**Kick-off: mine mapping vehicle**

We survey abandoned coal mines, and nobody may walk into the worst of them. We need a four-wheeled vehicle that drives in alone, maps the tunnel with laser scanners and comes back out, often backwards. We build our own field equipment and will make one a year. Losing one costs more than building it well, so this is a premium machine, but not one for special tooling.

**Where it goes**
- Openings 1.5 m wide and 1.2 m high, aerial included; 2.4 m long at most.
- 30 degree slopes, 150 mm ledges, and rubble 200 mm high and 400 mm wide passing between the wheels.
- It turns round in a junction 6 m across.
- Mud, standing water, methane. It must notice water at its belly.

**What it does**
- 2 km a trip at 0.15 m/s; 0.4 m/s on level ground.
- A scanner looks out at each end. We own the scanners: 156 mm deep, 155 wide, 185 high, 4.5 kg, 24 V, one scan plane each. That plane must sweep from 15 degrees up to 35 down.
- It stops on gas, on a hand button or if its control fails, and then holds itself on the slope.

**What it must fit**
- Tyres 25 x 8-12 and four-stud hubs on a 110 mm circle, like our quads.
- Our 48 V chargers.
- Our trailer: 900 kg ready to run.
- Recovery by winch from either end, 14 kN.

**Safety**
- Any flameproof housing passes a proof pressure of 10.3 bar.
- Batteries that give off gas are ventilated to EN 62485-2.

Our own people service it in a yard, with hand tools. The workshop machines, cuts, folds and welds metal, and paints. Outside firms supply castings, mouldings, gears, springs, heat treatment, plating, circuit boards and hydraulics.

# The design

**What the slope and the ledge ask**

I budget 700 kg, but my estimate of the finished vehicle is about 790 kg, so I size with that. On 30 degrees it pulls back with 790 × 9.81 × 0.5 = 3.9 kN. At a tyre radius of 315 mm that is 1,220 N m. One driven axle would need all of it, so both axles drive. With the centre of gravity about 0.55 m up, the downhill axle carries nearly three quarters of the load and should give about 900 N m.

On a 150 mm ledge, half the weight acts 268 mm from the edge: 1,040 N m if the other axle doesn't help.

**The same vehicle in both directions**

It must back out as well as it goes in. I therefore put two quad-style front ends back to back, each with a differential, double wishbones and steered hubs. The wheelbase is 1,330 mm. A plain rear axle would be simpler, but with an outer wheel angle of 17 degrees the turning radius would be 1,330 / sin 17° = 4.5 m, and the junction is 6 m across. With both ends steering it is 665 / sin 17° = 2.3 m, plus the tyre.

The middle holds the flameproof enclosure. Batteries hang on one flank, and a tank and hoses sit on the other behind a tube guard. Batteries on top of the enclosure would put 174 kg about a metre up, which is wrong for these slopes.

**One motor in gas instead of many**

Electric axle motors would each need a flameproof housing, as would their switchgear. Oil needs one electric motor: a 3 kW, 48 V unit turns a 5 cm³ pump inside the enclosure, and hoses carry the power to both axles.

Each axle has an 80 cm³ orbital motor, a 3:1 duplex chain and a 3.5:1 differential. At 100 bar and 80 % efficiency it gives 80 × 10⁻⁶ × 10⁷ / 2π × 10.5 × 0.8 = 1,070 N m, and 1,280 at the 120 bar relief setting. Peak chain pull is 1,280 / 3.5 / 0.097 = 3.8 kN, against a breaking load of 31.1 kN. At the wheel, half the peak torque puts 306 MPa into the 22 mm half shaft, which is thinner than its spline roots.

A valve puts the two motors in series for speed: 82 degrees a second, or 0.45 m/s. Spring brakes of 150 N m hold 150 × 10.5 = 1,575 N m an axle, and close when oil pressure goes.

**Steering four wheels with one cylinder**

Two columns are tied corner to corner by a link, so they turn against each other. Turning a standing wheel takes about 0.7 × 1.94 kN × 94 mm = 128 N m; the lever comes from a kingpin offset of 78 mm and a contact patch about 150 mm wide. Straight ahead, the tie rods act 72 mm from the columns and 96 mm from the kingpins, so four wheels ask some 380 N m at the columns. At full lock the inner wheels' levers shrink to about 54 mm, and the four ask about 475. The 25/16 cylinder pulls 3.4 kN on a 150 mm lever: 510 N m in mid travel, and about 425 at full lock. Standing, it stalls just short of lock when it pulls; rolling wheels ask less. Levers are slit and clamped on 30 mm hexagon bar, so with its top bearing off, the column lifts out once their bolts are slack.

**A box that holds an explosion**

At 10.3 bar the 556 by 456 mm opening pushes the lid up with 261 kN. Twenty-eight M12 bolts of class 10.9 share it at 9.3 kN each. An unribbed 12 mm floor would see about 580 MPa. Ribs of 15 mm plate divide floor, walls and lid, so 12 mm S355 sees 290 MPa at most in floor and walls, against a yield of 355. The 40 mm flame path is milled and ground after welding, because welding pulls it out of flat.

A sealed box also keeps its heat. Nineteen fins on the back wall add 19 × 2 × 0.06 × 0.375 = 0.86 m² of surface, and a fan moves the air inside. Two thermal cut-outs stop the drive if that isn't enough.

**Batteries that need air**

Six 8 V lead-acid batteries of 170 Ah suit the chargers. At 25 A for the pump and up to 8 A for the rest, 2 km takes 3.7 h and 122 Ah. A second string would add 174 kg and break the trailer's limit. They give off hydrogen, so they stay out of the sealed enclosure. Their sheet-steel box has 75 cm² of inlet and as much outlet a tier, against 57 required of each. The upper tier stands on a loose shelf, so each tier can be wired from above.

**Nodding scanners**

Each scanner sits in a steel cradle between two slanting aluminium bars. A gearmotor tilts it through a 2:1 chain, 20 degrees up and 40 down. The moving mass, about 6 kg within 30 mm of the axis, needs 1.8 N m; the drive is rated at 5.5. An absolute encoder on the axis saves homing in the dark.

**Making one a year**

No piece gets a dedicated die or mould; the two rim shapes need only turned formers for spinning. Frame tubes are sawn or bent and welded in S355; plates and brackets are laser-cut, some folded. Hubs are turned from 42CrMo4 and broached. Rims are spun cold from 5052-H32 and not annealed, so that their flat discs stay hard. Differentials, half shafts, ball joints, dampers, tyres and bearings are bought. The batteries' side gets stiffer springs, so that the vehicle stands level.

**Leads, hoses and what goes dead**

Pressure hoses loop under the top rail on the tank's side and down to the motors, with bends no tighter than their makers allow. Cables leave the enclosure through flameproof glands. The float leads pass the enclosure's corner strips and the side tank's legs with at least 5 mm to spare; at 0.5 mm, shaking would chafe them on the steel. The gas sensors' own contacts drop a relay that feeds the electrics outside the enclosure, apart from the batteries, the tilt motors and the sensors themselves. Button, watchdog and thermal cut-outs drop a second, for contactor, valves and tilt motors; a gas trip drops that one too.

**Putting it together and getting back in**

The frame is welded first, with the side tank in it; then come differentials, columns and steering, corners and motors. The enclosure is built on the bench and lowered in, followed by the nose tank, batteries and scanner heads. Inside it, the units on both mounting plates are screwed down from above. The drive chains are tensioned with a jack screw under each motor. Both tanks open for cleaning.

**Check against the brief**

- Length: met, under 2.15 m with a scanner down and wheels at full lock. Opening: met, 1.15 m straight and about 1.31 m at full lock. Height: met, 1.09 m with aerial.
- Mass: met by estimate with the present battery box, about 790 kg; to be weighed, and open for the rebuilt one.
- Slope: torque met, 1,070 against 900 N m; grip to be tested. Ledge: torque met only by the 1,280 peak. The front axle's 1,040 N m is close to the rated 1,070; once it is up, the rear one carries about 55 % and needs some 1,140. Grip to be tested.
- Rubble: met, about 250 mm at the wishbones on level ground.
- Junction: met by estimate, about 5 m across.
- Trip: to be tested. It takes 122 of 170 Ah, but lead-acid batteries give less than their rating when emptied in four hours, and less again in the cold. Speed: met, 0.45 m/s.
- Scanner sweep: met, though the tilt bars shade a few degrees at each side of the scan when it looks down. Tyres, hubs and charger voltage: met; the chargers' plug is to be asked.
- Stopping and holding: brake torque met; the stop circuit is to be tested. Eight float switches watch for water: met. Running in mud and standing water: to be tested.
- Methane: not met until the batteries' side is rebuilt, as the first weak spot says. Scanners, lamps and other ordinary electrics outside, and bare aluminium, which can spark on rusty steel, must also pass an assessor or be replaced.
- Winch: tow plate met; the welded nose behind it is to be tested. The plate sees 14 kN × 80 mm / 4 over (50 − 20) × 15² / 6 mm³, or 249 MPa, below the 355 of S355. The pull is 1.8 times the estimated weight.
- Proof pressure: to be tested. Ventilation area: met.
- Cost: not costed. Driving alone: software not shown. Yard service: to be tried.

Weak spots, open until their remedies are in:
- The batteries and their leads into the enclosure stay live after a gas trip. Posts and leads are insulated and the fuses sealed, but this needs an assessor's judgement. A spark there could set off the methane, so the vehicle isn't released for mines with methane until battery box, posts, leads, fuses and charging socket are rebuilt as explosion-protected equipment. The model doesn't have this rebuild yet: it still shows the present sheet-steel battery box. The added mass has to be worked out against the trailer's 900 kg.
- If one wheel is wedged on both sides near its outer lock, a steering stall can bend a ball stud, the rim and, slightly, the knuckle. All three must be strengthened; until then, inspect them afterwards.
- Two screws of each scanner shelf lie under the tilt box, and must be tight before it goes on. The model still puts their nuts on last, so its order must change.
- A lasting tilt stall may trip the motor driver's own thermal shutdown; the tilt board must cut the current first.
- The damper lugs and one pair of wishbone forks leave less end play than the stock's scatter, so they are welded with the part in between as a gauge.

design.py (build123d, millimetres) builds the pieces and their assembly, and ends with product, the parts list, where each made piece names the folder of its shop programs. Its other words: bodies: what moves as one, the first standing still; joins: how the copies of a body hold; joints: a tree, each at 0 in the pose drawn; stops: copies that meet at the end of a range; loops: pins that close a linkage; couples: gears, screws, belts and cables; rolls: how it runs on the floor; springs: their two ends; cables: drawn only; order: each copy with the way it comes from, and how far; show: about six seconds of the product at work; along: threaded on before the wire is fixed; yearly: how many are made in a year; spec: the ratings, loads, sizes and flows of such a product; drives: what moves each axis; tools: tool points with their payload; tolerances: datums, sizes and fits that matter, by piece. Part 1 of 6:

FILE: design.py
"""A mine mapping vehicle: two ATV front ends welded back to back, driven and steered by oil, with a tilting laser scanner at each end."""
import math
from collections import defaultdict, namedtuple
from contextlib import contextmanager

from build123d import *

X, Y, Z = Vector(1, 0, 0), Vector(0, 1, 0), Vector(0, 0, 1)
CUT = Mode.SUBTRACT
SIDES = (-1, 1)
PITCH = {3: 0.5, 4: 0.7, 5: 0.8, 6: 1, 8: 1.25, 10: 1.5, 12: 1.75, 14: 1.5, 16: 1.5, 20: 1.5, 27: 2}  # fine from M14: ports, glands and axle nuts
CLEAR = {3: 3.4, 4: 4.5, 5: 5.5, 6: 6.6, 8: 9, 10: 11, 12: 13.5}

# Wheels: tyre 25 x 8-12 on a 12 inch bead-lock rim, four M10 studs on a 110 circle
AXLE_X, WHEEL_Y, TYRE_R = 665, 460, 315
TREAD_PITCHES, LUG_H = 20, 14
BEAD_R, BEAD_IN, BEAD_OUT = 152.5, 77, 89
SEAT_SLOPE, HUMP_Z = math.tan(math.radians(5)), 64  # the inner bead sits on a 5 degree seat behind a safety hump, as on a 12 x 7 AT rim
RIM_T, RIM_BORE, BARREL_R, BARREL_END, RIM_R = 4, 68.4, 138, 94, 170
RIM_FILLET, VALVE_AT, VALVE_HOLE = 8, Vector(124, 0, 32), 8.4
RIM_DISC = [(RIM_BORE / 2, RIM_T), (118, RIM_T)]
OUTER_RIM = [*RIM_DISC, (124, 22), (124, 42), (BARREL_R - RIM_T, 56), (BARREL_R - RIM_T, BARREL_END)]
INNER_RIM = [*RIM_DISC, (126, 30), (BEAD_R - RIM_T - 3, HUMP_Z - 12), (BEAD_R - RIM_T, HUMP_Z),
             *((BEAD_R - RIM_T + (z - BEAD_OUT) * SEAT_SLOPE, z) for z in (HUMP_Z + 8, BEAD_OUT + 6)), (RIM_R, BEAD_OUT + 8)]
VENTS, VENT_R, VENT_L, VENT_W = 6, 98, 42, 22
SEAT_RING_T, SEAT_RING_D, BEAD_RING_T, BEAD_THREAD = 20, 324, 5, 11
BEAD_BOLTS, BEAD_BOLT_R, BEAD_STRETCH, BEAD_SQUEEZE = 16, 146, 0.6, 2
STUDS, STUD_R = 4, 55
SPLINE_D, SPLINE_MODULE, SPLINE_TEETH, SPLINE_ANGLE, SPLINE_PLAY = 25, 0.8, 30, 30, 0.08  # involute spline DIN 5480 25 x 0.8 x 30, on both stubs of each half shaft
SPLINE_IN, SPLINE_OUT = SPLINE_D - 2 * SPLINE_MODULE, SPLINE_D + 0.2 * SPLINE_MODULE  # a socket's tips and roots
STUB_ROOT, STUB_TIP = SPLINE_D - 2.2 * SPLINE_MODULE, SPLINE_D - 0.2 * SPLINE_MODULE
HUB_BORE, SPLINE_FROM = 25.4, 34  # the hub's teeth begin beyond its journal, which so carries no torque
AXLE_NUT, STUB_SPLINE, STUB_THREAD = 20, 65, 28  # the outer stub's nut, and its two lengths; drawn to 240 N m, the nut clamps the bearing's inner ring between joint and hub
BEARING_BORE, BEARING_D, BEARING_W = 30, 55, 32  # double-row wheel bearing DAC3055W
BEARING_FIT, BUSH_FIT = 0.02, 0.04  # interference: ground seats m5 and N7; bushes s7 in reamed holes
HUB_JOURNAL_R, HOUSING_BORE_R = (BEARING_BORE + BEARING_FIT) / 2, (BEARING_D - BEARING_FIT) / 2
HUB_FACE, HUB_FLANGE_D, HUB_FLANGE_T, HUB_PILOT, HUB_END = 54, 136, 10, 68, 69
CAP_D, CAP_SEAT_D, CAP_SHOULDER, CAP_FIT = 66, 58, 63, 0.06  # the wheel lifts off over the cap
HOUSING_SCREW_R, HOUSING_FLANGE_T, HUB_LOBE_R, HUB_WAIST = 41, 8, 12.5, (68, 32)  # waist: its centre from the axis, and its radius; it lets a key reach the housing's screws
HOUSING_DOWELS, HOUSING_DOWEL_D = [(s * HOUSING_SCREW_R, 0) for s in SIDES], 6

# Each end is raked nose-up about its axle. NOSE is that frame: x forward, y across, z up, from the middle of the axle.
RAKE = 12
NOSE = Pos(AXLE_X, 0, TYRE_R) * Rot(0, -RAKE, 0)
ENDS = {"front": Location(), "rear": Rot(0, 0, 180)}
RAIL_Y, RAIL_W, LOWER_RAIL_Z, LOWER_RAIL_DROP, LOWER_RAIL_END, LOWER_RAIL_BEND_R = 55, 30, 305, 15, 210, 120
UPPER_RAIL_H, DECK_Z, UPPER_RAIL_END, NOSE_TUBE_X = 50, 595, 872, 190
RAIL_SIDE, RAIL_TOP = RAIL_Y + RAIL_W / 2, LOWER_RAIL_Z + RAIL_W / 2
WELL_X, WELL_Y = (305, 380), 130  # on the chain's side, three tubes lead the lower rail round the jack sprocket
NOSE_RAIL_X = WELL_X[1] + RAIL_W / 2
SPLICE_BAR = (50, 30)  # solid: it holds the steering cylinder's anchor
NOSE_TUBE_D, NOSE_TAB, NOSE_TAB_Z = 25, (21, 24, 4), 78
PLATE_T, TOW_PLATE_T, TOW_PLATE_H = 8, 15, 50  # the tow plate takes twice the vehicle's weight

# Suspension, in NOSE
Arm = namedtuple("Arm", "pivot spread ball tube drop stud")  # middle of the pivots, half their spacing, ball centre, tube, the tubes' aim below the ball, the stud's way
ARMS = {"Lower": Arm(Vector(-10, 92, 25), 140, Vector(-10, 345, -100), 25, 10, 1), "Upper": Arm(Vector(10, 102, 172), 70, Vector(10, 311, 100), 22, 6, -1)}
ARM_WALL, ARM_RANGE = 2, (-9, 12)  # at full droop the half shaft's inner joint bends 34 degrees, and the outer one 43 on full lock
SLEEVE_D, SLEEVE_BORE, SLEEVE_L, EYE_D, SOCKET_D, BALL_D = 28, 18, 45, 44, 32, 26
PIVOT_D, PIVOT_L, PIVOT_BUSH_L, ARM_BRACE, ARM_BRACE_AT = 14, 49.5, 16, 16, 1 / 3  # the spacer enters its fork freely, and the bolt draws the fork onto it
STUD_TAPER, STUD_SEAT = (14, 12.5), 26  # the ball joints' 1:8 taper through the knuckle's ear, and its start from the ball
EYE_Z, EYE_SHOULDER = (-17, 15), -14  # from the ball, toward its stud; the wheel's load seats the socket on the shoulder
CLEVIS_T, CLEVIS_GAP, CLEVIS_R = 4, 50, 16
CLEVISES = {"Short clevis": (22, -16, 16), "Lower front clevis": (22, -47, 16), "Upper front clevis": (32, -16, 83), "Upper rear clevis": (32, -16, 113)}  # pivot height, and the web's two ends
KNUCKLE_Y, KNUCKLE_T, KNUCKLE_W, KNUCKLE_BEND_R, EAR_Z = 402, 12, 100, 25, 74
STUD_THREAD, STUD_THREAD_L, STUD_NUT_H = STUD_SEAT + KNUCKLE_T - 1, 10.5, 8  # a low nut, which passes between the stud and the half shaft's boot
OUTER_JOINT, INNER_JOINT, JOINT_BALL_R, BELL_R = Vector(0, 328, 0), Vector(0, 118, 92), 22, 34
ROD_END_H, ROD_END_NECK, THIN_NUT = 19, 28, 6
STEER_BALL = Vector(-105, 285, EAR_Z + ROD_END_H)
DAMPER_TOP, DAMPER_SEAT_BACK = Vector(10, 266, 392), 45
DAMPER_BUMP, DAMPER_DROOP = 45, 32
SPRING_D, SPRING_COILS, SPRING_FITTED, SPRING_TOP = 66, 11, 165, 61
SPRING_WIRE = {"Damper": 9, "Stiff damper": 10}  # 1,550 N, and 2,400 N on the batteries' side, so that it stands level

# Guard frame
TUBE, BRACE_LEAN, BRACE_TOP, BRACE_FOOT_Z, SLEEVE_FOOT_Z, BRACE_SLEEVE = 40, 34, Vector(10, 392, 644), 275, 450, 50
TOP_RAIL_DOWN, TOP_CROSS_X, DASH_Z = 36, 400, 795
BRACE_PLAY = 2  # in the sleeve, which has a 4 mm wall; it is welded as it lies on the brace's upper face
BRACE_BOSS, BRACE_BOSS_Z = (16, 6), 339
CROSS_X, CROSS_Y = 230, (-305, 245)
GUARD_Y, KNEE_Z, GUARD_BAR_Z = -470, 853, 448
UPRIGHTS = {"Straight": (40, 0), "Leaning": (243, 11.5)}
TRAY_T, TRAY_X, TRAY_Y = 4, (470, 640), (-255, 235)
TRAY_Z = DASH_Z + RAIL_W / 2 + TRAY_T

# Drive line
DIFF = (NOSE * Pos(0, 0, INNER_JOINT.Z)).position
DIFF_RATIO, DIFF_R, DIFF_HALF, DIFF_HANGER_Z, PINION_Y, PINION_END = 3.5, 70, 70, 95, 50, 111
CARRIER_HALF, STUB_L = 84, 39
SNAP_RING_Y, SNAP_WIRE = 48.5, 1.6  # at the stub's tip, where it carries no torque; the ring springs out behind the socket's teeth
DIFF_FEET = [(x, y) for x in (-30, 24) for y in (-22, 22)]
BULKHEAD_X, BULKHEAD_T, CHAIN_X, MOTOR_PLATE_T = 375, 12, 345, 10
MOTOR_PLATE_BOLTS, CHAIN_TAKE_UP = [(42, 512), (94, 512), (94, 570)], 5  # in slots of the bulkhead, reached from its open side
JACK_SCREW, JACK_SCREW_THREAD = (BULKHEAD_X + 6.5, PINION_Y), 25  # in the bulkhead's top edge; it lifts the motor to tension the chain
SPANNER_WINDOW = (30, 20)  # in the motor plate, behind the jack screw's lock nut
JACK_D, JACK_L, JACK_HEX, JACK_HEX_L, JACK_X = 25, 227, 21, 31, 336
JACK_HEAD = 27  # across flats: the shaft passes through its sprocket, which stands in the frame's well
GUARD_T, CHAIN_GUARD, CHAIN_GUARD_X, CHAIN_GUARD_FOOT, CHAIN_GUARD_SCREW_Z = 2, (246, 318, 60), 320, 434, (620, 720)
STANDOFFS = {"Standoff": (3, 8, 5.5), "Tilt guard standoff": (4, 20, 7), "Encoder standoff": (4, 10, 7)}  # thread, length, across flats
MOTOR_PILOT, MOTOR_BOLTS, MOTOR_FLANGE_R, MOTOR_L, MOTOR_SPLINE = 82.55, 106.4, 48, 222, (21.5, 25.3, 6.2)  # SAE A two-bolt flange, 1 inch 6B spline
BEARING_BOLTS, BEARING_FLANGE_T, BEARING_GRUB_Z = 99, 13, 31  # UCFL205
Chain = namedtuple("Chain", "pitch roller width inner pin pin_length plate rows big small links")  # width and inner: inside and over an inner link
DRIVE_CHAIN = Chain(12.7, 8.51, 7.75, 11.3, 4.45, 31, 11.8, (-6.96, 6.96), 48, 16, 78)  # 08B-2, ISO 606: breaks at 31.1 kN; pulls 3.2 kN at rated and 3.8 kN at peak torque
TILT_CHAIN = Chain(8, 5, 3, 4.77, 2.31, 8.6, 7.1, (0,), 24, 12, 60)  # 05B-1
SPROCKETS = {"Jack sprocket": (DRIVE_CHAIN, DRIVE_CHAIN.big, JACK_HEAD + 0.1, 50, 22, "hexagon"),  # chain, teeth, bore, hub, length, and what drives it
             "Motor sprocket": (DRIVE_CHAIN, DRIVE_CHAIN.small, MOTOR_SPLINE[1], 48, 22, "spline"),
             "Tilt sprocket": (TILT_CHAIN, 24, 12, 30, 15, "flat"), "Tilt motor sprocket": (TILT_CHAIN, 12, 8, 21, 15, "flat")}

# Steering
COLUMN_X, COLUMN_HEX, JOURNAL_D, COLUMN_BUSH_D, BUSH_FLANGE = 420, 30, 20, 24, 2
POT_SHAFT_D, POT_FLAT = 8, 1
LEVER_T, LEVER_HUB_R, LEVER_Z, PITMAN_Z, PITMAN, ANCHOR_T = 20, 28, 345, 427, (80, 24), 15
PINCH_R, PINCH_W, PINCH_SLIT = 39, 34, 2  # each lever is slit, and a bolt this far from the axis draws it onto the hexagon
PINCH_WAY = {"Steering lever": 0, "Idler lever": 0, "Pitman arm": -90}
COLUMN_SHIM, COLUMN_FLOAT = 1, 0.2  # the shim is chosen to suit the welded frame
LINK_R, RAM_R, RAM_L, RAM_STROKE = 108, 150, 400, 150
LEVER_CRANK = (74, 4, -38)  # this far along the arm, both its edges swing aside, and clear the jack sprocket on full lock
PITMAN_WAIST = (34, 24)  # from the axis, and its half width; it clears the flange bearing on full lock
LEVER_TURN = math.degrees(math.asin(LINK_R / COLUMN_X))

# Explosion-proof enclosure: ribbed inside, so that the proof pressure of 10.3 bar (150 psi) takes its S355 plates to 290 MPa at most, and the lid's class 10.9 bolts to 60 kN
CASE_X, CASE_Y, CASE_Z, CASE_T = 290, (-310, 170), (420, 840), 12
FLANGE_PLATE, LID_PLATE, FLANGE_T, LID_T = 20, 15, 18, 13.5  # the flame path is milled and ground flat on flange and lid after welding
FLANGE_W, LID_BOLT_IN, LID_BOLTS, CORNER_STRIP = 28, 13, (9, 7), (38, 4)
CASE_MIDDLE = sum(CASE_Y) / 2
RIB_T, RIB_R, LONG_RIB, CROSS_RIB = 15, 30, (80, 60), (27, 50)  # depth over the floor, and off the wall
LID_RIB_X, LID_RIB_H, LID_HANDLE, LID_HANDLE_Y = 100, 60, (12, 140, 50, 20), 170  # handle: rod, span, height, bend
FIN_T, FIN_DEPTH, FIN_Z, FIN_PITCH, FIN_REACH = 4, 60, (445, 820), 20, 200  # upright on the back wall, in the open shaft between it and the battery box
BEARER_Y, BEARER_H, CASE_FOOT_X, BEARER_END = (-250, 150), 60, 305, CASE_X + FLANGE_W
CRUSH_D = {8: 12, 10: 16}  # sleeves where bolts pass through tubes
ELBOW_PORTS = [(220, 495, -28), (220, 590, 25), (220, 688, -32), (105, 638, 0)]  # x, z, and the hose's lean
STEERING_PORTS, END_PORTS = [(150, 800), (215, 785)], {1: (-125, 655), -1: (-200, 620)}  # suction in the front wall, return in the rear one
BRAKE_PORTS = {1: (-105, 725), -1: (-205, 700)}  # one in each end wall
ELBOW_Y, BOSS_L, BOSS_SPIGOT, UNION_L = -426, 22, 36, 30
BOSSES = {"Tank boss": 20, "Large tank boss": 27, "Case boss": 20, "Large case boss": 27}  # their threads
UNIONS = {"Pipe union": (12, 20), "Small pipe union": (8, 20), "Suction union": (22, 27)}  # pipe and thread
HoseEnd = namedtuple("HoseEnd", "thread depth length hose bore bend")  # bend: the hose's least radius
HOSE_ENDS = {"Hose end": HoseEnd(20, 14, 80, 20, 10, 90), "Large hose end": HoseEnd(27, 16, 80, 27, 16, 110), "Brass hose end": HoseEnd(20, 14, 36, 11, 5, 35), "Small hose end": HoseEnd(14, 11, 36, 11, 5, 35)}
END_GLANDS = {1: [(y, 790) for y in (-250, -215, -170, -135, -100, 60, 95, 130)], -1: [(y, 790) for y in (-215, -170, -135, 60, 130)]}  # front and rear wall
GLAND_D, GLAND_L, ISOLATOR_PORT = 16, 22, (115, 690)  # the isolator's handle turns clear of the rear chain guard
POWER_GLANDS = [(-60, 571), (60, 571)]
FIN_X = [x for x in range(-FIN_REACH, FIN_REACH + 1, FIN_PITCH) if x not in dict(POWER_GLANDS)]  # a lane stays free at each gland
CHASSIS_T, CHASSIS_PAD, CHASSIS_X, EAR_T = 8, 30, 265, 8  # each unit is screwed down from above by its ears
CHASSIS_AT = Z * (CASE_Z[0] + CASE_T + CHASSIS_PAD + CHASSIS_T)
CHASSIS_Y = {"Chassis plate": (-285, -80), "Pump plate": (-60, 145)}  # one each side of the long rib
CHASSIS_SCREWS = {name: [(s * (CHASSIS_X - 13), y) for s in SIDES for y in (y0 + 13, y1 - 13)] for name, (y0, y1) in CHASSIS_Y.items()}
UNITS = {"Case fan": (-90, -50), "Pump motor": (-60, 31), "Valve block": (130, -190), "Contactor": (-197, -118), "Main fuse": (-241, 10),
         "Converter": (218, 60), "Computer": (-197, -205), "Gyroscope": (120, 114), "Tilt sensor": (128, -35), "Thermostat": (-141, -122)}
UNIT_SCREWS = {"Pump motor": [(x, y) for x in (-90, 30) for y in (-84, 84)], "Valve block": [(-108, 0), (108, 30)], "Contactor": [(-37, 0), (37, 0)], "Main fuse": [(0, -37), (0, 37)],
               "Converter": [(0, -67), (0, 67)], "Computer": [(-59, -35), (59, 35)], "Gyroscope": [(-42, 0), (42, 0)], "Tilt sensor": [(-35, 0), (35, 0)],
               "Case fan": [(-32, 0), (32, 0)], "Thermostat": [(0, -17), (0, 17)]}
FAN, FAN_T, FAN_AT = 120, 25, Vector(0, -40, 108)  # its size, and the middle of its intake from its foot: it stands over the long rib
THERMOSTAT_H, MOTOR_SWITCH_AT, TERMINAL_SPAN = 36, Vector(-60, 0, 170), 8  # the two thermal cut-outs
SWITCHGEAR = {"Contactor": (75, X), "Main fuse": (30, Y)}  # height, and the line of its two studs
VALVE_TERMINALS = {**{name: (48, 13.5 * k - 62) for k, name in enumerate([*(f"coil {n + 1}" for n in range(7)), "contactor"])},
                   "supply": (-46, 62), "front gas": (-48, 33), "rear gas": (-48, 14), "stop": (-48, -2), "lamps": (-48, -14), "outside": (-48, -30), "computer": (-48, -58)}  # on the valve board
VALVE_BOARD, VALVE_BOARD_AT, TILT_BOARD, BOARD_T, BOARD_EDGE, STANDOFF = (110, 170), (-73, -182), (80, 70), 1.6, 5, STANDOFFS["Standoff"][1]

# Battery box: six GC8 batteries in two tiers
BATTERY, BATTERY_CASE_H, BATTERY_X, BATTERY_Y = (180, 260, 285), 260, (-180.5, 0, 180.5), 394
SERIES = [(0, 1), (0, 0), (1, 0), (1, 1), (1, 2), (0, 2)]  # tier and place of each battery, from the pack's minus to its plus
TURNED, FUSED = SERIES[::2], {(0, 2): 0, (1, 1): 180}  # every other one stands turned round; two have a fuse on the plus post, set at this angle
BOX_X, BOX_Y, BOX_Z, BOX_T, TIER_T, TIER_Z, LID_SKIRT = 281, (245, 528), (290, 877), 3, 4, (294, 590), 110
BOX_BOLT_Z, DOOR_SCREW_Z, DOOR_FLANGE = (400, 800), (340, 530, 720), 30
SCREW_PAD, SCREW_PAD_T = 24, 6  # lid and door stand off on these
LEDGES = {"Battery stop": (420, 15), "Back ledge": (420, 28), "Front ledge": (520, 20), "Side ledge": (236, 12), "Shelf lip": (520, 22)}  # length and width
PACKER = (250, 50, 6)  # the box takes the largest GC8, 264 x 183; packers make up for smaller ones
CHARGE_PORT, WATER_PORT = (330, 567), (BATTERY_Y, 567)  # y and z, in the box's front and rear end
BATTERY_MAT, SHELF_CORNER = (460, 226, 2), (62, 32)  # the shelf's back corners are cut away, clear of the leads between the tiers
CONDUIT_X, CONDUIT_D, CONDUIT_BORE, CONDUIT_BEND, CONDUIT_ARM = 248, 12, 9, 24, 34  # each of these leads runs in a conduit
CLIP_Z, CLIP_W, CLIP_T, CLIP_REACH = (620, 820), 10, 1.2, 14  # and two P-clips hold that to the back wall

# Charging gives off hydrogen: EN 62485-2 asks 57 cm2 of inlet and of outlet for each tier. Each has 75 cm2 low in the door, and as much over its cells on the other side
AIR_SLOT, AIR_NOTCH = 8, (140, 7)  # too narrow for a finger; notches in the front ledges let the air rise
AIR_INLETS = [(120, x, z + up) for z in TIER_Z for up in (66, 80) for x in (-195, -65, 65, 195)]  # length, and middle
AIR_OUTLET_Z, AIR_TOP_NOTCH = ((565, 576), (861,)), 408  # rows over each tier, and a notch in the back wall's top edge
BACK_OUTLETS = [(length, x, z) for rows in AIR_OUTLET_Z for z in rows for length, x in ((126, -141), (84, 0), (126, 141))]
END_OUTLETS = [(90, BATTERY_Y + s * 65, z) for z in AIR_OUTLET_Z[0] for s in SIDES]  # in the rear end

# Tanks
Tank = namedtuple("Tank", "at size facing ports")  # middle of the underside; depth, width, height; the way of its front; ports in the back wall
HEADER = Tank(Vector(733, 0, 601), (150, 330, 290), X, [(125, 135), (125, 51)])
SIDE_TANK = Tank(Vector(-112, -403, 466), (164, 250, 314), -Y, [])
TANK_T, DECK_T, LEG, LEG_T, LEG_TOP, TANK_SKIRT, SILL_H = 3, 6, 40, 4, 755, 24, 25
FILLER_AT, RELIEF_AT = (-8, 0), (-75, -32)  # in the header tank's top, and in the side tank's lid
GASKET_T, GASKET_GAP, TANK_RING_W = 2, 1.7, 20  # both tanks open for cleaning
HATCH, HATCH_Z = (160, 176), 110  # in the header tank's back wall
TANK_RINGS = {"Side tank": (SIDE_TANK.size[1], SIDE_TANK.size[0], 15), "Header": (*HATCH, 10)}  # the tapped rings under lid and hatch
HEADER_SCREWS = [(x, y) for x, w in ((-86, 92), (85, 140)) for y in (-w, w)]
RETURN_Z, DRAIN_AT, PAD, PAD_AT = 255, (-55, -20), (82, 48, 2), [(92, 855), (92, 770)]
CRADLE_FLOATS, FLOAT_TAB_T, FLOAT_TAB_L = [(-204, -462), (150, -290)], 8, 25

# Scanner heads
SHELF_X, SHELF_W, SHELF_T, SHELF_BOLT_X = (812, 1040), 204, 12, (840, 861)
HEAD_SETBACK = {"front": 0, "rear": 190}  # the rear has no tank to clear
SHELF_Z = DECK_Z + SHELF_T
TILT, TILT_RANGE = Vector(995, 0, 762), (-20, 40)
BAR_T, BAR_W, BAR_FOOT_X, BAR_SCREW_X, TILT_MOTOR_SCREW_R = 10, 54, 852, (838, 858), 16
BAR_DOWEL_X, BAR_DOWEL_D, BAR_DOWEL_L, TILT_MOTOR_HOLE = (848, 876), 3, 20, 5.5  # the wide holes let the motor slide, to tension the chain
PIN_D, TILT_BUSH_D, TILT_CHAIN_Y, TILT_ENCODER_Y = 12, 16, 112, 134
PIN_R, PIN_COLLAR, PIN_SPIGOT, STOP_PIN_SPIGOT = PIN_D / 2 - 0.02, 7.8, 12, 6  # the spigots stand in holes of the cradle
STOP_PIN_D, STOP_PIN_L, STOP_PIN_R, TILT_GUARD_SCREW_R = 10, 18, 32, (65, 120)
SCANNER, SCANNER_BACK, SCANNER_FOOT = (156, 155, 185), -64, -97  # depth, width, height; its back and underside from the tilt axis
SCANNER_SCREWS = [(y, z) for y in (-62, 62) for z in (-70, 55)]
CRADLE_T, CRADLE_W, CRADLE_Z = 3, 164, (-88, 74)
TILT_BOX, TILT_BOX_AT, TILT_BOX_LID = (42, 145, 128), Vector(812, -12, SHELF_Z), 3
TILT_BOX_SCREWS, CAMERA_AT = [(21, -10), (21, 34)], Vector(934, -25, SHELF_Z)
SCANNER_BOW_Y = 140  # the scanner's leads bow out behind it, and straighten as it tilts down
STOP_BOX, STOP_BOX_AT, RADIO, RADIO_AT, GAS_AT = (58, 75, 102), (505, -212), (160, 250, 76), (557, -25), (510, 190)
AERIAL_Y, LAMP_OUT, LAMP_DOWN = -281, 100, 185
CABLE_TIES_X, AERIAL_LEAD = (-245, -10), (-TUBE / 2 - 2.2, 0)  # along the near top rail; the lead in the rail's section
STATUS_WINDOW, STATUS_WINDOW_Z, HOOD_SCREW_ANGLE = (52, 20), 74, 40  # on the scanner's front
PLUG_FLANGE, PLUG_FLANGE_T, PLUG_SCREWS = 32, 3, [(x, y) for x in (-12.5, 12.5) for y in (-12.5, 12.5)]
TIE_T, TIE_BITE = 1.3, 0.1  # drawn tight, a band bites into the sheath
BRACE_TIE_Z, HOSE_TIE_AT = 525, Pos(442, -317, 739) * Rot(0, 0, 60) * Rot(0, 103, 0) * Rot(0, 0, 205)
HEAD_LEAD_D, COIL_AT, COIL, COIL_PITCH, COIL_TURNS = 6, Vector(728, -171, 658), (32, 56), 6.3, 2  # the front head lead's spare length: its middle, half width and half height


# ---------------------------------------------------------------- geometry helpers

def frame(origin, z=Z, x=None):
    return Plane(origin=origin, z_dir=z, x_dir=x).location


def point(at, p=(0, 0, 0)):
    return (at * Pos(p)).position


def way(at, v=Z):
    return point(at, v) - at.position


def polar(r, degrees):
    return Vector(r, 0, 0).rotate(Axis.Z, degrees)


def circle_of(r, count, first=0):
    return [polar(r, first + 360 * k / count) for k in range(count)]


def meet(start, along, on, normal):
    """Where a line meets a plane."""
    return start + along * ((on - start).dot(normal) / along.dot(normal))


def block(x0, x1, y0, y1, z0, z1, r=0, mode=Mode.ADD):
    """A block between two corners; r rounds its upright edges."""
    with BuildSketch(Plane.XY.offset(z0)) as base:
        with Locations(((x0 + x1) / 2, (y0 + y1) / 2)):
            RectangleRounded(x1 - x0, y1 - y0, r) if r else Rectangle(x1 - x0, y1 - y0)
    extrude(base.sketch, z1 - z0, mode=mode)


def rod(d, a, b, mode=Mode.ADD):
    a, b = Vector(a), Vector(b)
    with Locations(frame((a + b) / 2, b - a)):
        Cylinder(d / 2, (b - a).length, mode=mode)


def turn(profile, plane=Plane.XZ, mode=Mode.ADD):
    """Revolves points (radius, height) about the plane's y axis."""
    with BuildSketch(plane) as half:
        Polygon(*profile, align=None)
    revolve(half.sketch, Axis(plane.origin, plane.y_dir), mode=mode)


def hexagon(flats, z0, z1, plane=Plane.XY, mode=Mode.ADD):
    with BuildSketch(plane.offset(z0)) as section:
        RegularPolygon(flats / 2, 6, major_radius=False)
    extrude(section.sketch, z1 - z0, mode=mode)


def outline(corners):
    """The face inside a line drawn anticlockwise round points (x, y) and circles (x, y, r); r is negative in a hollow."""
    circles = [(Vector(c[0], c[1]), c[2] if len(c) > 2 else 0) for c in corners]
    pairs = list(zip(circles, circles[1:] + circles[:1]))
    normals = [math.degrees(math.atan2((b - a).Y, (b - a).X) - math.acos((ra - rb) / (b - a).length)) for (a, ra), (b, rb) in pairs]
    edges = []
    for ((a, ra), (b, rb)), before, after in zip(pairs, normals[-1:] + normals, normals):
        if ra:
            sweep = (after - before) % 360 - (360 if ra < 0 else 0)
            edges.append(Edge.make_three_point_arc(a + polar(ra, before), a + polar(ra, before + sweep / 2), a + polar(ra, after)))
        edges.append(Edge.make_line(a + polar(ra, after), b + polar(rb, after)))
    return Face(Wire(edges))


def oblong(x0, x1, y0, y1, r=0):
    return [(x1 - r, y0 + r, r), (x1 - r, y1 - r, r), (x0 + r, y1 - r, r), (x0 + r, y0 + r, r)]


def holes(d, places):
    return [(d, tuple(p)[:2]) for p in places]


def plate(t, corners, *hole_sets):
    """A flat plate on z = 0 with round holes."""
    with BuildPart() as flat:
        with BuildSketch():
            add(outline(corners))
            for d, at in (hole for hole_set in hole_sets for hole in hole_set):
                with Locations(at):
                    Circle(d / 2, mode=CUT)
        extrude(amount=t)
    return flat.part


def channel(width, height, y0, y1, t, r):
    """A sheet bent to a U along y: the web on z = 0, the legs upward, width over the outside, r inside."""
    with BuildSketch(Plane.XZ.offset(-y1)) as section:
        for inset, mode in ((0, Mode.ADD), (t, CUT)):
            half = width / 2 - inset
            add(outline([(half - r - t + inset, r + t, r + t - inset), (half, height), (-half, height), (r + t - inset - half, r + t, r + t - inset)]), mode=mode)
    extrude(section.sketch, y1 - y0)


def involute_corners(outside, play=0.0):
    """The half shafts' spline, from the stub's roots out to the given diameter, a tooth on x. Each flank is the chord of its involute."""
    angle, pitch_d = math.radians(SPLINE_ANGLE), SPLINE_MODULE * SPLINE_TEETH
    thickness = math.pi * SPLINE_MODULE / 2 + (SPLINE_D - pitch_d - 1.1 * SPLINE_MODULE) * math.tan(angle) - play
    involute = lambda a: math.tan(a) - a
    half = lambda d: math.degrees(thickness / pitch_d + involute(angle) - involute(math.acos(pitch_d * math.cos(angle) / d)))
    tooth = ((STUB_ROOT, -1), (outside, -1), (outside, 1), (STUB_ROOT, 1))
    return [tuple(polar(d / 2, 360 * k / SPLINE_TEETH + side * half(d)))[:2] for k in range(SPLINE_TEETH) for d, side in tooth]


def spline_stub(z0, z1):
    """Its end at z1 has a lead-in."""
    with BuildSketch(Plane.XY.offset(z0)) as section:
        Polygon(*involute_corners(STUB_TIP, SPLINE_PLAY), align=None)
    extrude(section.sketch, z1 - z0)
    turn([(STUB_ROOT / 2 - 0.5, z1), (SPLINE_OUT / 2, z1 - 1.5), (SPLINE_OUT / 2, z1)], mode=CUT)


def spline_socket(z0, z1):
    rod(SPLINE_IN, Z * z0, Z * z1, CUT)
    with BuildSketch(Plane.XY.offset(z0)) as section:
        Polygon(*involute_corners(SPLINE_OUT), align=None)
    extrude(section.sketch, z1 - z0, mode=CUT)


def motor_spline_corners(play=0.0):
    """Six straight-sided teeth, one on y."""
    inner, outer, half = ((across_it - play) / 2 for across_it in MOTOR_SPLINE)
    tooth = [Vector(inner, -half), Vector(outer, -half), Vector(outer, half), Vector(inner, half)]
    return [tuple(p.rotate(Axis.Z, 90 + turned))[:2] for turned in range(0, 360, 60) for p in tooth]


def thread(d, mouth, into, depth, male=False):
    return {"male": male, "d": d, "pitch": PITCH[d], "from": tuple(Vector(mouth)), "to": tuple(Vector(mouth) + into * depth)}


def blind_hole(d, mouth, into, depth):
    """A tapped hole, and the drilled end under it."""
    rod(d, mouth, Vector(mouth) + into * depth, CUT)
    rod(d - PITCH[d], mouth, Vector(mouth) + into * (depth + 3), CUT)


def tap(piece):
    """Cuts the tapped holes of a bought unit."""
    for t in THREADS[piece]:
        if not t["male"]:
            rod(t["d"], t["from"], t["to"], CUT)


# ---------------------------------------------------------------- the cut list

Member = namedtuple("Member", "section at length start end")  # start, end: mitre and bevel


def square(w, h=None, wall=3, r=4):
    return {"type": "box", "w": w, "h": h or w, "wall": wall, "r": r}


def pipe(d, wall):
    return {"type": "tube", "d": d, "wall": wall}


def member(section, a, b, across=None, cut_a=None, cut_b=None):
    """A length of stock from a to b, its ends cut on the planes of the given normals."""
    a, b = Vector(a), Vector(b)
    plane = Plane(origin=a, z_dir=b - a, x_dir=across)
    slant = lambda n: tuple(round(math.degrees(math.atan(-n.dot(d) / n.dot(plane.z_dir))), 2) + 0.0 for d in (plane.x_dir, plane.y_dir)) if n else (0, 0)
    return Member(section, plane.location, round((b - a).length, 2), slant(cut_a), slant(cut_b))


def mirrored(v, side):
    return Vector(v.X, side * v.Y, v.Z)


BRACE_UP = Z.rotate(Axis.X, -BRACE_LEAN)  # in NOSE, as are BRACE_OUT and on_brace
BRACE_OUT = Y.rotate(Axis.X, -BRACE_LEAN)


def on_brace(z):
    return meet(BRACE_TOP, BRACE_UP, Z * z, Z)


NOSE_AHEAD, NOSE_UP = way(NOSE, X), way(NOSE)
TOP_RAIL_END = point(NOSE, BRACE_TOP - BRACE_UP * TOP_RAIL_DOWN - X * BRACE_SLEEVE / 2)
TOP_RAIL = Vector(0, TOP_RAIL_END.Y, TOP_RAIL_END.Z)
TOP_RAIL_UP = Vector(0, way(NOSE, BRACE_UP).Y, way(NOSE, BRACE_UP).Z).normalized()
TOP_RAIL_OUT = TOP_RAIL_UP.cross(X)
LEVER_WAY = (-Y).rotate(Axis.Z, -LEVER_TURN)
LINK_BALL = Vector(COLUMN_X, 0, LEVER_Z + LEVER_T + ROD_END_H) + LEVER_WAY * LINK_R
LINK_WAY = LEVER_WAY.rotate(Axis.Z, -90)
RAM_BALL = LINK_BALL + LEVER_WAY * (RAM_R - LINK_R)
RAM_ANCHOR = RAM_BALL + LINK_WAY * RAM_L
PITMAN_BALL = Vector(COLUMN_X + PITMAN[0], PITMAN[1], PITMAN_Z + LEVER_T + ROD_END_H)
ROD_END_REACH = ROD_END_NECK + THIN_NUT
SPACER_Z = {"Lower": (RAIL_TOP + PLATE_T + BUSH_FLANGE, LEVER_Z), "Middle": (LEVER_Z + LEVER_T, PITMAN_Z)}


def cut_list():
    main, light = square(TUBE), square(RAIL_W, wall=2.5)
    rail_z, cross_z = DECK_Z - UPPER_RAIL_H / 2, RAIL_TOP + TUBE / 2
    nose_foot = point(NOSE, (NOSE_TUBE_X, 0, 0))
    stub = Vector(BRACE_TOP.X, 0, BRACE_FOOT_Z - TUBE / 2)
    brace_out, seated = way(NOSE, BRACE_OUT), -Y * BRACE_PLAY / 2 / BRACE_OUT.Y
    dash = meet(point(NOSE, BRACE_TOP - BRACE_OUT * BRACE_SLEEVE / 2), way(NOSE, BRACE_UP), Z * DASH_Z, Z)
    top_cross = TOP_RAIL - TOP_RAIL_OUT * TUBE / 2
    splice, well = Vector(RAM_ANCHOR.X, RAIL_SIDE, RAIL_TOP + SPLICE_BAR[1] / 2), [(x, WELL_Y, LOWER_RAIL_Z) for x in WELL_X]
    members = {
        "Upper rail": member(square(RAIL_W, UPPER_RAIL_H, 2.5), (BULKHEAD_X + BULKHEAD_T, 0, rail_z), (UPPER_RAIL_END, 0, rail_z), Y),
        "Nose tube": member(pipe(NOSE_TUBE_D, 2), nose_foot, meet(nose_foot, NOSE_UP, Z * (DECK_Z - UPPER_RAIL_H), Z), NOSE_AHEAD, None, Z),
        "Brace stub": member(main, stub + Y * RAIL_SIDE, stub + Y * 178, X),
        "Brace": member(main, on_brace(BRACE_FOOT_Z) + seated, on_brace(SLEEVE_FOOT_Z + 50) + seated, BRACE_OUT, Z),
        "Brace sleeve": member(square(BRACE_SLEEVE, wall=(BRACE_SLEEVE - TUBE - BRACE_PLAY) / 2, r=8), on_brace(SLEEVE_FOOT_Z), BRACE_TOP, BRACE_OUT),
        "Dash bar": member(light, mirrored(dash, -1), dash, X, mirrored(brace_out, -1), brace_out),
        "Top rail": member(main, TOP_RAIL - X * TOP_RAIL_END.X, TOP_RAIL_END, TOP_RAIL_OUT, Vector(-NOSE_AHEAD.X, 0, NOSE_AHEAD.Z), NOSE_AHEAD),
        "Top cross member": member(light, mirrored(top_cross, -1), top_cross, Z, mirrored(TOP_RAIL_OUT, -1), TOP_RAIL_OUT),
        "Cross member": member(main, (0, CROSS_Y[0], cross_z), (0, CROSS_Y[1], cross_z), X),
        "Splice bar": member({"type": "rect", "w": SPLICE_BAR[0], "h": SPLICE_BAR[1]}, mirrored(splice, -1), splice, X),
        "Inner rail": member(square(RAIL_W), Z * LOWER_RAIL_Z, (WELL_X[0] - RAIL_W / 2, 0, LOWER_RAIL_Z), Y),
        "Well cross tube": member(square(RAIL_W), (WELL_X[0], RAIL_W / 2 - RAIL_Y, LOWER_RAIL_Z), well[0], X, None, X + Y),
        "Well side tube": member(square(RAIL_W), *well, Y, X + Y, X - Y),
        "Bearer": member(square(TUBE, BEARER_H), (-BEARER_END, 0, CASE_Z[0] - BEARER_H / 2), (BEARER_END, 0, CASE_Z[0] - BEARER_H / 2), Y),
        "Battery post": member(main, (0, BOX_Y[0] - TUBE / 2, RAIL_TOP + TUBE), (0, BOX_Y[0] - TUBE / 2, top_cross.Z + TUBE / 2), X),
        "Post tie": member(light, (0, BOX_Y[0], top_cross.Z), top_cross, Z, None, TOP_RAIL_OUT),
        "Tank leg": member({"type": "angle", "w": LEG, "h": LEG, "wall": LEG_T}, Z * RAIL_TOP, Z * LEG_TOP, X),
        "Tie rod": member(pipe(18, 4), (0, 0, ROD_END_REACH), (0, 0, (point(NOSE, STEER_BALL) - PITMAN_BALL).length - ROD_END_REACH), X),
        "Coupling link": member({"type": "round", "d": 20}, (0, 0, ROD_END_REACH), (0, 0, 2 * math.hypot(LINK_BALL.X, LINK_BALL.Y) - ROD_END_REACH), X),
        "Chassis pad": member({"type": "round", "d": 20}, (0, 0, 0), Z * CHASSIS_PAD, X),
    }
    for name, bolt, length in (("Bearer sleeve", 10, BEARER_H), ("Post sleeve", 10, TUBE), ("Rail sleeve", 8, UPPER_RAIL_H)):
        members[name] = member(pipe(CRUSH_D[bolt], (CRUSH_D[bolt] - CLEAR[bolt]) / 2), (0, 0, 0), Z * length, X)
    for name, (z0, z1) in SPACER_Z.items():
        members[f"{name} column spacer"] = member(pipe(40, 2), Z * z0, Z * z1, X)
    rail, face, guard = mirrored(TOP_RAIL, -1), mirrored(TOP_RAIL_OUT, -1), []
    for name, (x, lean) in UPRIGHTS.items():
        foot, up, ahead = Vector(x, GUARD_Y, RAIL_TOP), Z.rotate(Axis.Y, lean), X.rotate(Axis.Y, lean)
        knee = meet(foot, up, Z * KNEE_Z, Z)
        inward = (meet(rail, X, knee, ahead) - knee).normalized()
        members[f"{name} upright"] = member(main, foot, knee, ahead, Z, up + inward)
        members[f"{name} knee"] = member(main, knee, meet(knee, inward, rail + face * TUBE / 2, face), ahead, up + inward, face)
        guard.append((meet(Vector(0, GUARD_Y, GUARD_BAR_Z), X, foot + ahead * (-TUBE / 2 if guard else TUBE / 2), ahead), ahead))
    members["Guard bar"] = member(main, guard[0][0], guard[1][0], Z, guard[0][1], guard[1][1])
    return members


def arm_line(arm, end):
    """A wishbone's tube, front (1) or rear (-1), on the left side: its sleeve, and its aim at the eye."""
    return arm.pivot + X * end * (arm.spread + 3), arm.ball + X * end * 5 - Z * arm.drop


def arm_member(arm, end):
    sleeve, eye = arm_line(arm, end)
    along = (eye - sleeve).normalized()
    return member(pipe(arm.tube, ARM_WALL), sleeve + along * 5, eye - along * 8, X - along * along.X)


def brace_foot(arm, end):
    """Where a wishbone's cross tube meets the axis of its front or rear tube."""
    sleeve, eye = arm_line(arm, end)
    return sleeve + (eye - sleeve) * ARM_BRACE_AT


MEMBERS = cut_list()
ARM_TUBES = {f"{level} arm tube {hand}": (arm, end) for level, arm in ARMS.items() for hand, end in (("A", 1), ("B", -1))}
MEMBERS.update({name: arm_member(arm, end) for name, (arm, end) in ARM_TUBES.items()})
ARM_BRACES = {f"{level} arm brace": arm for level, arm in ARMS.items()}
MEMBERS.update({name: member(pipe(ARM_BRACE, ARM_WALL), brace_foot(arm, -1) + X * 5, brace_foot(arm, 1) - X * 5, Y) for name, arm in ARM_BRACES.items()})

UPPER_SLOPE = (ARMS["Upper"].pivot - ARMS["Upper"].ball + Z * ARMS["Upper"].drop).normalized()
UPPER_NORMAL = UPPER_SLOPE.cross(X)

DAMPER_SEAT = ARMS["Upper"].ball - Z * ARMS["Upper"].drop + UPPER_SLOPE * DAMPER_SEAT_BACK + UPPER_NORMAL * ARMS["Upper"].tube / 2
DAMPER_FOOT = DAMPER_SEAT + UPPER_NORMAL * CLEVISES["Short clevis"][0]
DAMPER_L = (DAMPER_TOP - DAMPER_FOOT).length
HALF_SHAFT_L = (OUTER_JOINT - INNER_JOINT).length
LOWER_RAIL_BEND_X = meet(point(NOSE, -Z * LOWER_RAIL_DROP), NOSE_AHEAD, Z * LOWER_RAIL_Z, Z).X
LOWER_RAIL_TIP = point(NOSE, (LOWER_RAIL_END, 0, -LOWER_RAIL_DROP))


def chain_layout(chain):
    """The distance between a chain's sprockets, and its pins: the big sprocket at the origin, the small one along x."""
    r1, r2 = (chain.pitch / 2 / math.sin(math.pi / n) for n in (chain.big, chain.small))
    span = chain.links * chain.pitch / 2
    for _ in range(30):
        a = math.asin((r1 - r2) / span)
        wrap = chain.small * (0.5 - a / math.pi)
        run = (chain.links - chain.big * (0.5 + a / math.pi) - wrap) / 2
        span = run * chain.pitch / math.cos(a)
    a, pins = math.degrees(a), []
    for s in range(chain.links):
        if s < run:
            pins.append(polar(r1, 90 - a) + polar(s * chain.pitch, -a))
        elif s < run + wrap:
            pins.append(X * span + polar(r2, 90 - a - (s - run) * 360 / chain.small))
        elif s < 2 * run + wrap:
            pins.append(X * span + polar(r2, a - 90) - polar((s - run - wrap) * chain.pitch, a))
        else:
            pins.append(polar(r1, a - 90 - (s - 2 * run - wrap) * 360 / chain.big))
    return span, pins, 90 - a, 90 - a - (math.ceil(run) - run) * 360 / chain.small


MOTOR_Z = DIFF.Z + chain_layout(DRIVE_CHAIN)[0]
BAR_WAY = (Vector(BAR_FOOT_X, 0, SHELF_Z) - TILT).normalized()
TILT_MOTOR = TILT + BAR_WAY * chain_layout(TILT_CHAIN)[0]
BAR_Y = SHELF_W / 2 - BAR_T
STOP_PIN = (BAR_WAY * STOP_PIN_R).rotate(Axis.Y, -sum(TILT_RANGE) / 2)  # from the tilt axis
RAIL_BOLT_X = [COLUMN_X, *(x - back for x in SHELF_BOLT_X for back in HEAD_SETBACK.values())]
LID_SCREWS = sorted({(round(x, 1), round(y, 1))
                     for w, h in [(CASE_X + FLANGE_W - LID_BOLT_IN, (CASE_Y[1] - CASE_Y[0]) / 2 + FLANGE_W - LID_BOLT_IN)]
                     for i in range(LID_BOLTS[0]) for j in range(LID_BOLTS[1]) if i in (0, LID_BOLTS[0] - 1) or j in (0, LID_BOLTS[1] - 1)
                     for x, y in [(w * (2 * i / (LID_BOLTS[0] - 1) - 1), CASE_MIDDLE + h * (2 * j / (LID_BOLTS[1] - 1) - 1))]})


def board_holes(size):
    return [(sx * (size[0] / 2 - BOARD_EDGE), sy * (size[1] / 2 - BOARD_EDGE)) for sx in SIDES for sy in SIDES]


TILT_TERMINALS = {"head lead": (-14, 28), "scanner": (16, 28), "encoder": (33, 17), "motor": (33, 1), "camera": (33, -14)}  # on the tilt board
TILT_BOARD_AT = frame((10, 0, TILT_BOX[2] / 2 - 8), X, Y)  # in the tilt box
TILT_LID_SCREWS = [(sy * (TILT_BOX[1] / 2 - 7), TILT_BOX[2] / 2 + sz * (TILT_BOX[2] / 2 - 7)) for sy in SIDES for sz in SIDES]
TILT_PLUG_AT = frame((24, -TILT_BOX[1] / 2, 103), -Y, X)
TILT_GLANDS_AT = [*(frame((21, y, TILT_BOX[2])) for y in (24, 50)), *(frame((21, TILT_BOX[1] / 2, z), Y) for z in (74, 42, 106))]
MOTOR_PORTS, MOTOR_BRAKE_PORT = [(66, 0, -62), (66, 0, -108)], (58, 0, -173)
RAM_PORTS = (60, 232)
PUMP_SCREWS, PUMP_PORTS = [(-26, -35), (26, 35)], {"inlet": (0, 34, 45), "outlet": (-40, 0, 45)}
TILT_MOTOR_SCREWS = circle_of(TILT_MOTOR_SCREW_R, 4, 45)
FLANGE_NUTS = {"Wheel nut": (10, 15, 21.8, 13), "Lock nut M12": (12, 18, 26, 13.8), "Axle nut": (AXLE_NUT, 30, 42.8, 22.4)}  # thread, across flats, flange and height
THREADS = {  # of the bought units
    "Ball stud": [thread(12, (0, 0, STUD_THREAD), Z, STUD_THREAD_L, True)],
    "Ball stud nut": [thread(12, (0, 0, 0), Z, STUD_NUT_H)],
    "Rod end": [thread(12, (22, 0, 0), X, 32, True)],
    **{piece: [thread(d, (0, 0, 0), Z, height)] for piece, (d, _, _, height) in FLANGE_NUTS.items()},
    "Outer joint": [thread(AXLE_NUT, (0, 0, KNUCKLE_Y - OUTER_JOINT.Y + STUB_SPLINE), Z, STUB_THREAD, True)],
    "Differential case": [*(thread(10, (x, y, RAIL_TOP + PLATE_T - DIFF.Z), Z, 20) for x, y in DIFF_FEET), thread(10, (0, RAIL_Y - RAIL_W / 2 - PLATE_T, DIFF_HANGER_Z), -Y, 22)],
    "Drive motor": [*(thread(20, p, -X, 16) for p in MOTOR_PORTS), thread(14, MOTOR_BRAKE_PORT, -X, 13)],
    "Cylinder barrel": [thread(12, (0, 0, ROD_END_REACH), Z, 22), *(thread(14, (34, 0, z + 12), -X, 13) for z in RAM_PORTS)],
    "Cylinder rod": [thread(12, (0, 0, RAM_L - ROD_END_REACH), -Z, 24)],
    "Pump motor": [thread(8, (150, y, 85 + z), -X, 16) for y, z in PUMP_SCREWS],
    **{unit: [thread(6, (0, y, 0), Z, 10) for y in (-18, 18)] for unit in ("Stop box", "Gas sensor")},
    "Radio box": [thread(6, (x, y, 0), Z, 10) for x in (-60, 60) for y in (-100, 100)],
    "Scanner case": [thread(8, (SCANNER_BACK, y, z), X, 11) for y, z in SCANNER_SCREWS],
    "Tilt motor": [thread(4, p, -Z, 8) for p in TILT_MOTOR_SCREWS],
    "Tilt box": [*(thread(5, p, Z, 9) for p in TILT_BOX_SCREWS), *(thread(4, (TILT_BOX[0], y, z), -X, 12) for y, z in TILT_LID_SCREWS),
                 *(thread(3, point(TILT_BOARD_AT, p), -X, 8) for p in board_holes(TILT_BOARD)), *(thread(3, point(TILT_PLUG_AT, p), Y, 7) for p in PLUG_SCREWS),
                 *(thread(GLAND_D, at.position, -way(at), 5) for at in TILT_GLANDS_AT)],
    "Camera": [thread(5, (x, 0, 0), Z, 10) for x in (-10, 10)],
    "Lamp": [thread(8, (0, 0, 0), Z, 14)],
    "Pipe elbow": [thread(20, (0, 0, 0), -Z, 14, True), thread(20, (42, 0, CASE_Y[0] - BOSS_L - ELBOW_Y), -X, 16)],
    "Drain valve": [thread(27, (0, 0, 0), Z, 16, True), thread(27, (40, 0, -55), -X, 18)],
    **{piece: [thread(end.thread, (0, 0, 0), -Z, end.depth, True)] for piece, end in HOSE_ENDS.items()},
    **{piece: [thread(d, (0, 0, 0), -Z, 14, True)] for piece, (_, d) in UNIONS.items()},
    **{piece: [thread(d, (0, 0, 0), -Z, depth, True)] for piece, d, depth in (("Cable gland", GLAND_D, 9), ("Isolator", 20, 20), ("Filler cap", 20, 14), ("Relief cap", 20, 14),
                                                                                       ("Strainer", 27, 8), ("Charging socket", 20, 10), ("Water coupling", GLAND_D, 10), ("Aerial", 8, 40))},
    "Float switch": [thread(8, (0, 0, 0), Z, 14, True)],
    **{piece: [thread(d, (0, 0, 0), -Z, d + 2, True), thread(d, Z * length, -Z, 2 * d + 0.5)] for piece, (d, length, _) in STANDOFFS.items()},
    **{piece: [thread(5, (0, hub / 2, length - 5.5), -Y, (hub - bore) / 2)] for piece, (_, _, bore, hub, length, *_) in SPROCKETS.items()},
    "Flange bearing ring": [thread(5, (0, JACK_D / 2 + 4.5, BEARING_GRUB_Z), -Y, 4.5)],
    **{piece: [thread(d, (0, 0, 0), Z, 4)] for piece, d in (("Gland nut", GLAND_D), ("Isolator nut", 20))},
}


# ---------------------------------------------------------------- tubes and bars

def saw_cut(name):
    """Lays a member of the cut list along z, from z = 0."""
    m = MEMBERS[name]
    s, spare = m.section, 60
    with BuildSketch(Plane.XY.offset(-spare)) as section:
        if s["type"] == "box":
            RectangleRounded(s["w"], s["h"], s["r"])
            RectangleRounded(s["w"] - 2 * s["wall"], s["h"] - 2 * s["wall"], s["r"] - s["wall"], mode=CUT)
        elif s["type"] == "rect":
            Rectangle(s["w"], s["h"])
        elif s["type"] == "angle":
            Rectangle(s["w"], s["wall"], align=Align.MIN)
            Rectangle(s["wall"], s["h"], align=Align.MIN)
        else:
            Circle(s["d"] / 2)
            if "wall" in s:
                Circle(s["d"] / 2 - s["wall"], mode=CUT)
    extrude(section.sketch, m.length + 2 * spare)
    for z, slant, keep in ((0, m.start, Keep.TOP), (m.length, m.end, Keep.BOTTOM)):
        split(bisect_by=Plane(origin=(0, 0, z), z_dir=(*(-math.tan(math.radians(a)) for a in slant), 1)), keep=keep)


def cross_holes(name, d, places, along):
    """Holes through a member, at places given as the cut list has it."""
    own = MEMBERS[name].at.inverse()
    for p in places:
        rod(d, point(own, Vector(p) - along * 40), point(own, Vector(p) + along * 40), CUT)


def make_member(name):
    with BuildPart() as tube:
        saw_cut(name)
    return tube.part


def make_upper_rail():
    with BuildPart() as rail:
        saw_cut("Upper rail")
        cross_holes("Upper rail", CRUSH_D[8], [(x, 0, DECK_Z - UPPER_RAIL_H / 2) for x in RAIL_BOLT_X], Z)
    return rail.part


def make_bearer():
    with BuildPart() as bearer:
        saw_cut("Bearer")
        cross_holes("Bearer", CRUSH_D[10], [(s * CASE_FOOT_X, 0, CASE_Z[0] - BEARER_H / 2) for s in SIDES], Z)
    return bearer.part


def make_battery_post():
    with BuildPart() as post:
        saw_cut("Battery post")
        cross_holes("Battery post", CRUSH_D[10], [(0, BOX_Y[0] - TUBE / 2, z) for z in BOX_BOLT_Z], Y)
    return post.part


def make_aerial_cross_member():
    with BuildPart() as bar:
        saw_cut("Top cross member")
        cross_holes("Top cross member", CLEAR[8], [(0, AERIAL_Y, MEMBERS["Top cross member"].at.position.Z)], Z)
    return bar.part


def make_steering_rod(name):
    """A tie rod or the coupling link, tapped M12 for its rod ends."""
    with BuildPart() as bar:
        saw_cut(name)
        for z, into in ((0, Z), (MEMBERS[name].length, -Z)):
            rod(12, Z * z, Z * z + into * 26, CUT)
            rod(10.2, Z * z, Z * z + into * 32, CUT)
    return bar.part


def arm_notches(name):
    """The two notches of a wishbone's tube, for what it is welded to: diameter, a point on the axis, and the axis."""
    own = MEMBERS[name].at.inverse()
    if name in ARM_BRACES:
        arm = ARM_BRACES[name]
        return [(arm.tube, point(own, brace_foot(arm, end)), way(own, way(arm_member(arm, end).at))) for end in SIDES]
    arm, end = ARM_TUBES[name]
    return [(SLEEVE_D, point(own, arm_line(arm, end)[0]), way(own, X)), (EYE_D, point(own, arm.ball), way(own, Z))]


def make_arm_tube(name):
    with BuildPart() as tube:
        saw_cut(name)
        for d, centre, axis in arm_notches(name):
            rod(d, centre - axis * 50, centre + axis * 50, CUT)
    return tube.part


def make_lower_rail(start):
    with BuildPart() as rail:
        with BuildLine() as path:
            FilletPolyline((start, 0, LOWER_RAIL_Z), (LOWER_RAIL_BEND_X, 0, LOWER_RAIL_Z), LOWER_RAIL_TIP, radius=LOWER_RAIL_BEND_R)
        with BuildSketch(Plane.YZ.shift_origin((0, 0, LOWER_RAIL_Z)).offset(start)):
            RectangleRounded(RAIL_W, RAIL_W, 4)
            RectangleRounded(RAIL_W - 6, RAIL_W - 6, 1, mode=CUT)
        sweep(path=path.wire())
    return rail.part


# ---------------------------------------------------------------- frame plates and brackets

def make_clevis(name):
    """A U that takes a wishbone's sleeve or a damper's eye; the pivot lies along x."""
    pivot, y0, y1 = CLEVISES[name]
    shoulder = pivot - 2
    with BuildPart() as clevis:
        channel(CLEVIS_GAP + 2 * CLEVIS_T, pivot + CLEVIS_R + 1, y0, y1, CLEVIS_T, CLEVIS_T)
        with BuildSketch(Plane.YZ):
            add(outline([(y0, 0), (y1, 0), *[(y1, shoulder)] * (y1 > CLEVIS_R), (0, pivot, CLEVIS_R), *[(y0, shoulder)] * (y0 < -CLEVIS_R)]))
            with Locations((0, pivot)):
                Circle(10.5 / 2, mode=CUT)
        extrude(amount=CLEVIS_GAP, both=True, mode=Mode.INTERSECT)
    return clevis.part


def make_nose_bracket():
    t = 3
    with BuildPart() as bracket:
        channel(2 * (RAIL_SIDE + t), 90, -UPPER_RAIL_H, 0, t, t)
        with BuildSketch(Plane.YZ):
            Polygon((0, 0), (0, 90), (-UPPER_RAIL_H, 90), (-UPPER_RAIL_H, 60), (-30, 12), (-30, 0), align=None)
        extrude(amount=100, both=True, mode=Mode.INTERSECT)
        with Locations((-25, -15), (25, -15)):
            Hole(4.5)
    return bracket.part


def make_tow_plate():
    return plate(TOW_PLATE_T, oblong(-RAIL_SIDE, RAIL_SIDE, 0, TOW_PLATE_H), holes(20, [(0, TOW_PLATE_H / 2)]))


def make_brace_cap():
    return plate(3, oblong(-24, 24, -24, 24, 5))


def make_brace_boss():
    d, t = BRACE_BOSS
    with BuildPart() as boss:
        rod(d, (0, 0, 0), Z * t)
        Hole(CLEAR[6] / 2)
    return boss.part


def make_nose_tab():
    reach, height, t = NOSE_TAB
    return plate(t, [(0, -height / 2), *oblong(0, reach, -height / 2, height / 2, 4)[:2], (0, height / 2)], holes(CLEAR[8], [(reach / 2, 0)]))


def make_tank_sill():
    half = SIDE_TANK.size[1] / 2 + LEG_T - LEG
    return plate(LEG_T, oblong(-half, half, 0, SILL_H))


def make_damper_lug():
    return plate(5, [(0, 0, 15), (48, -18, 5), (48, 18, 5)], holes(10.5, [(0, 0)]))


def make_lamp_tab():
    return plate(5, [(-18, -20), (LAMP_OUT, 0, 18), (-18, 20)], holes(CLEAR[8], [(LAMP_OUT, 0)]))


def make_float_tab():
    return plate(FLOAT_TAB_T, [(0, -15), (FLOAT_TAB_L, 0, 15), (0, 15)], holes(8, [(FLOAT_TAB_L, 0)]))
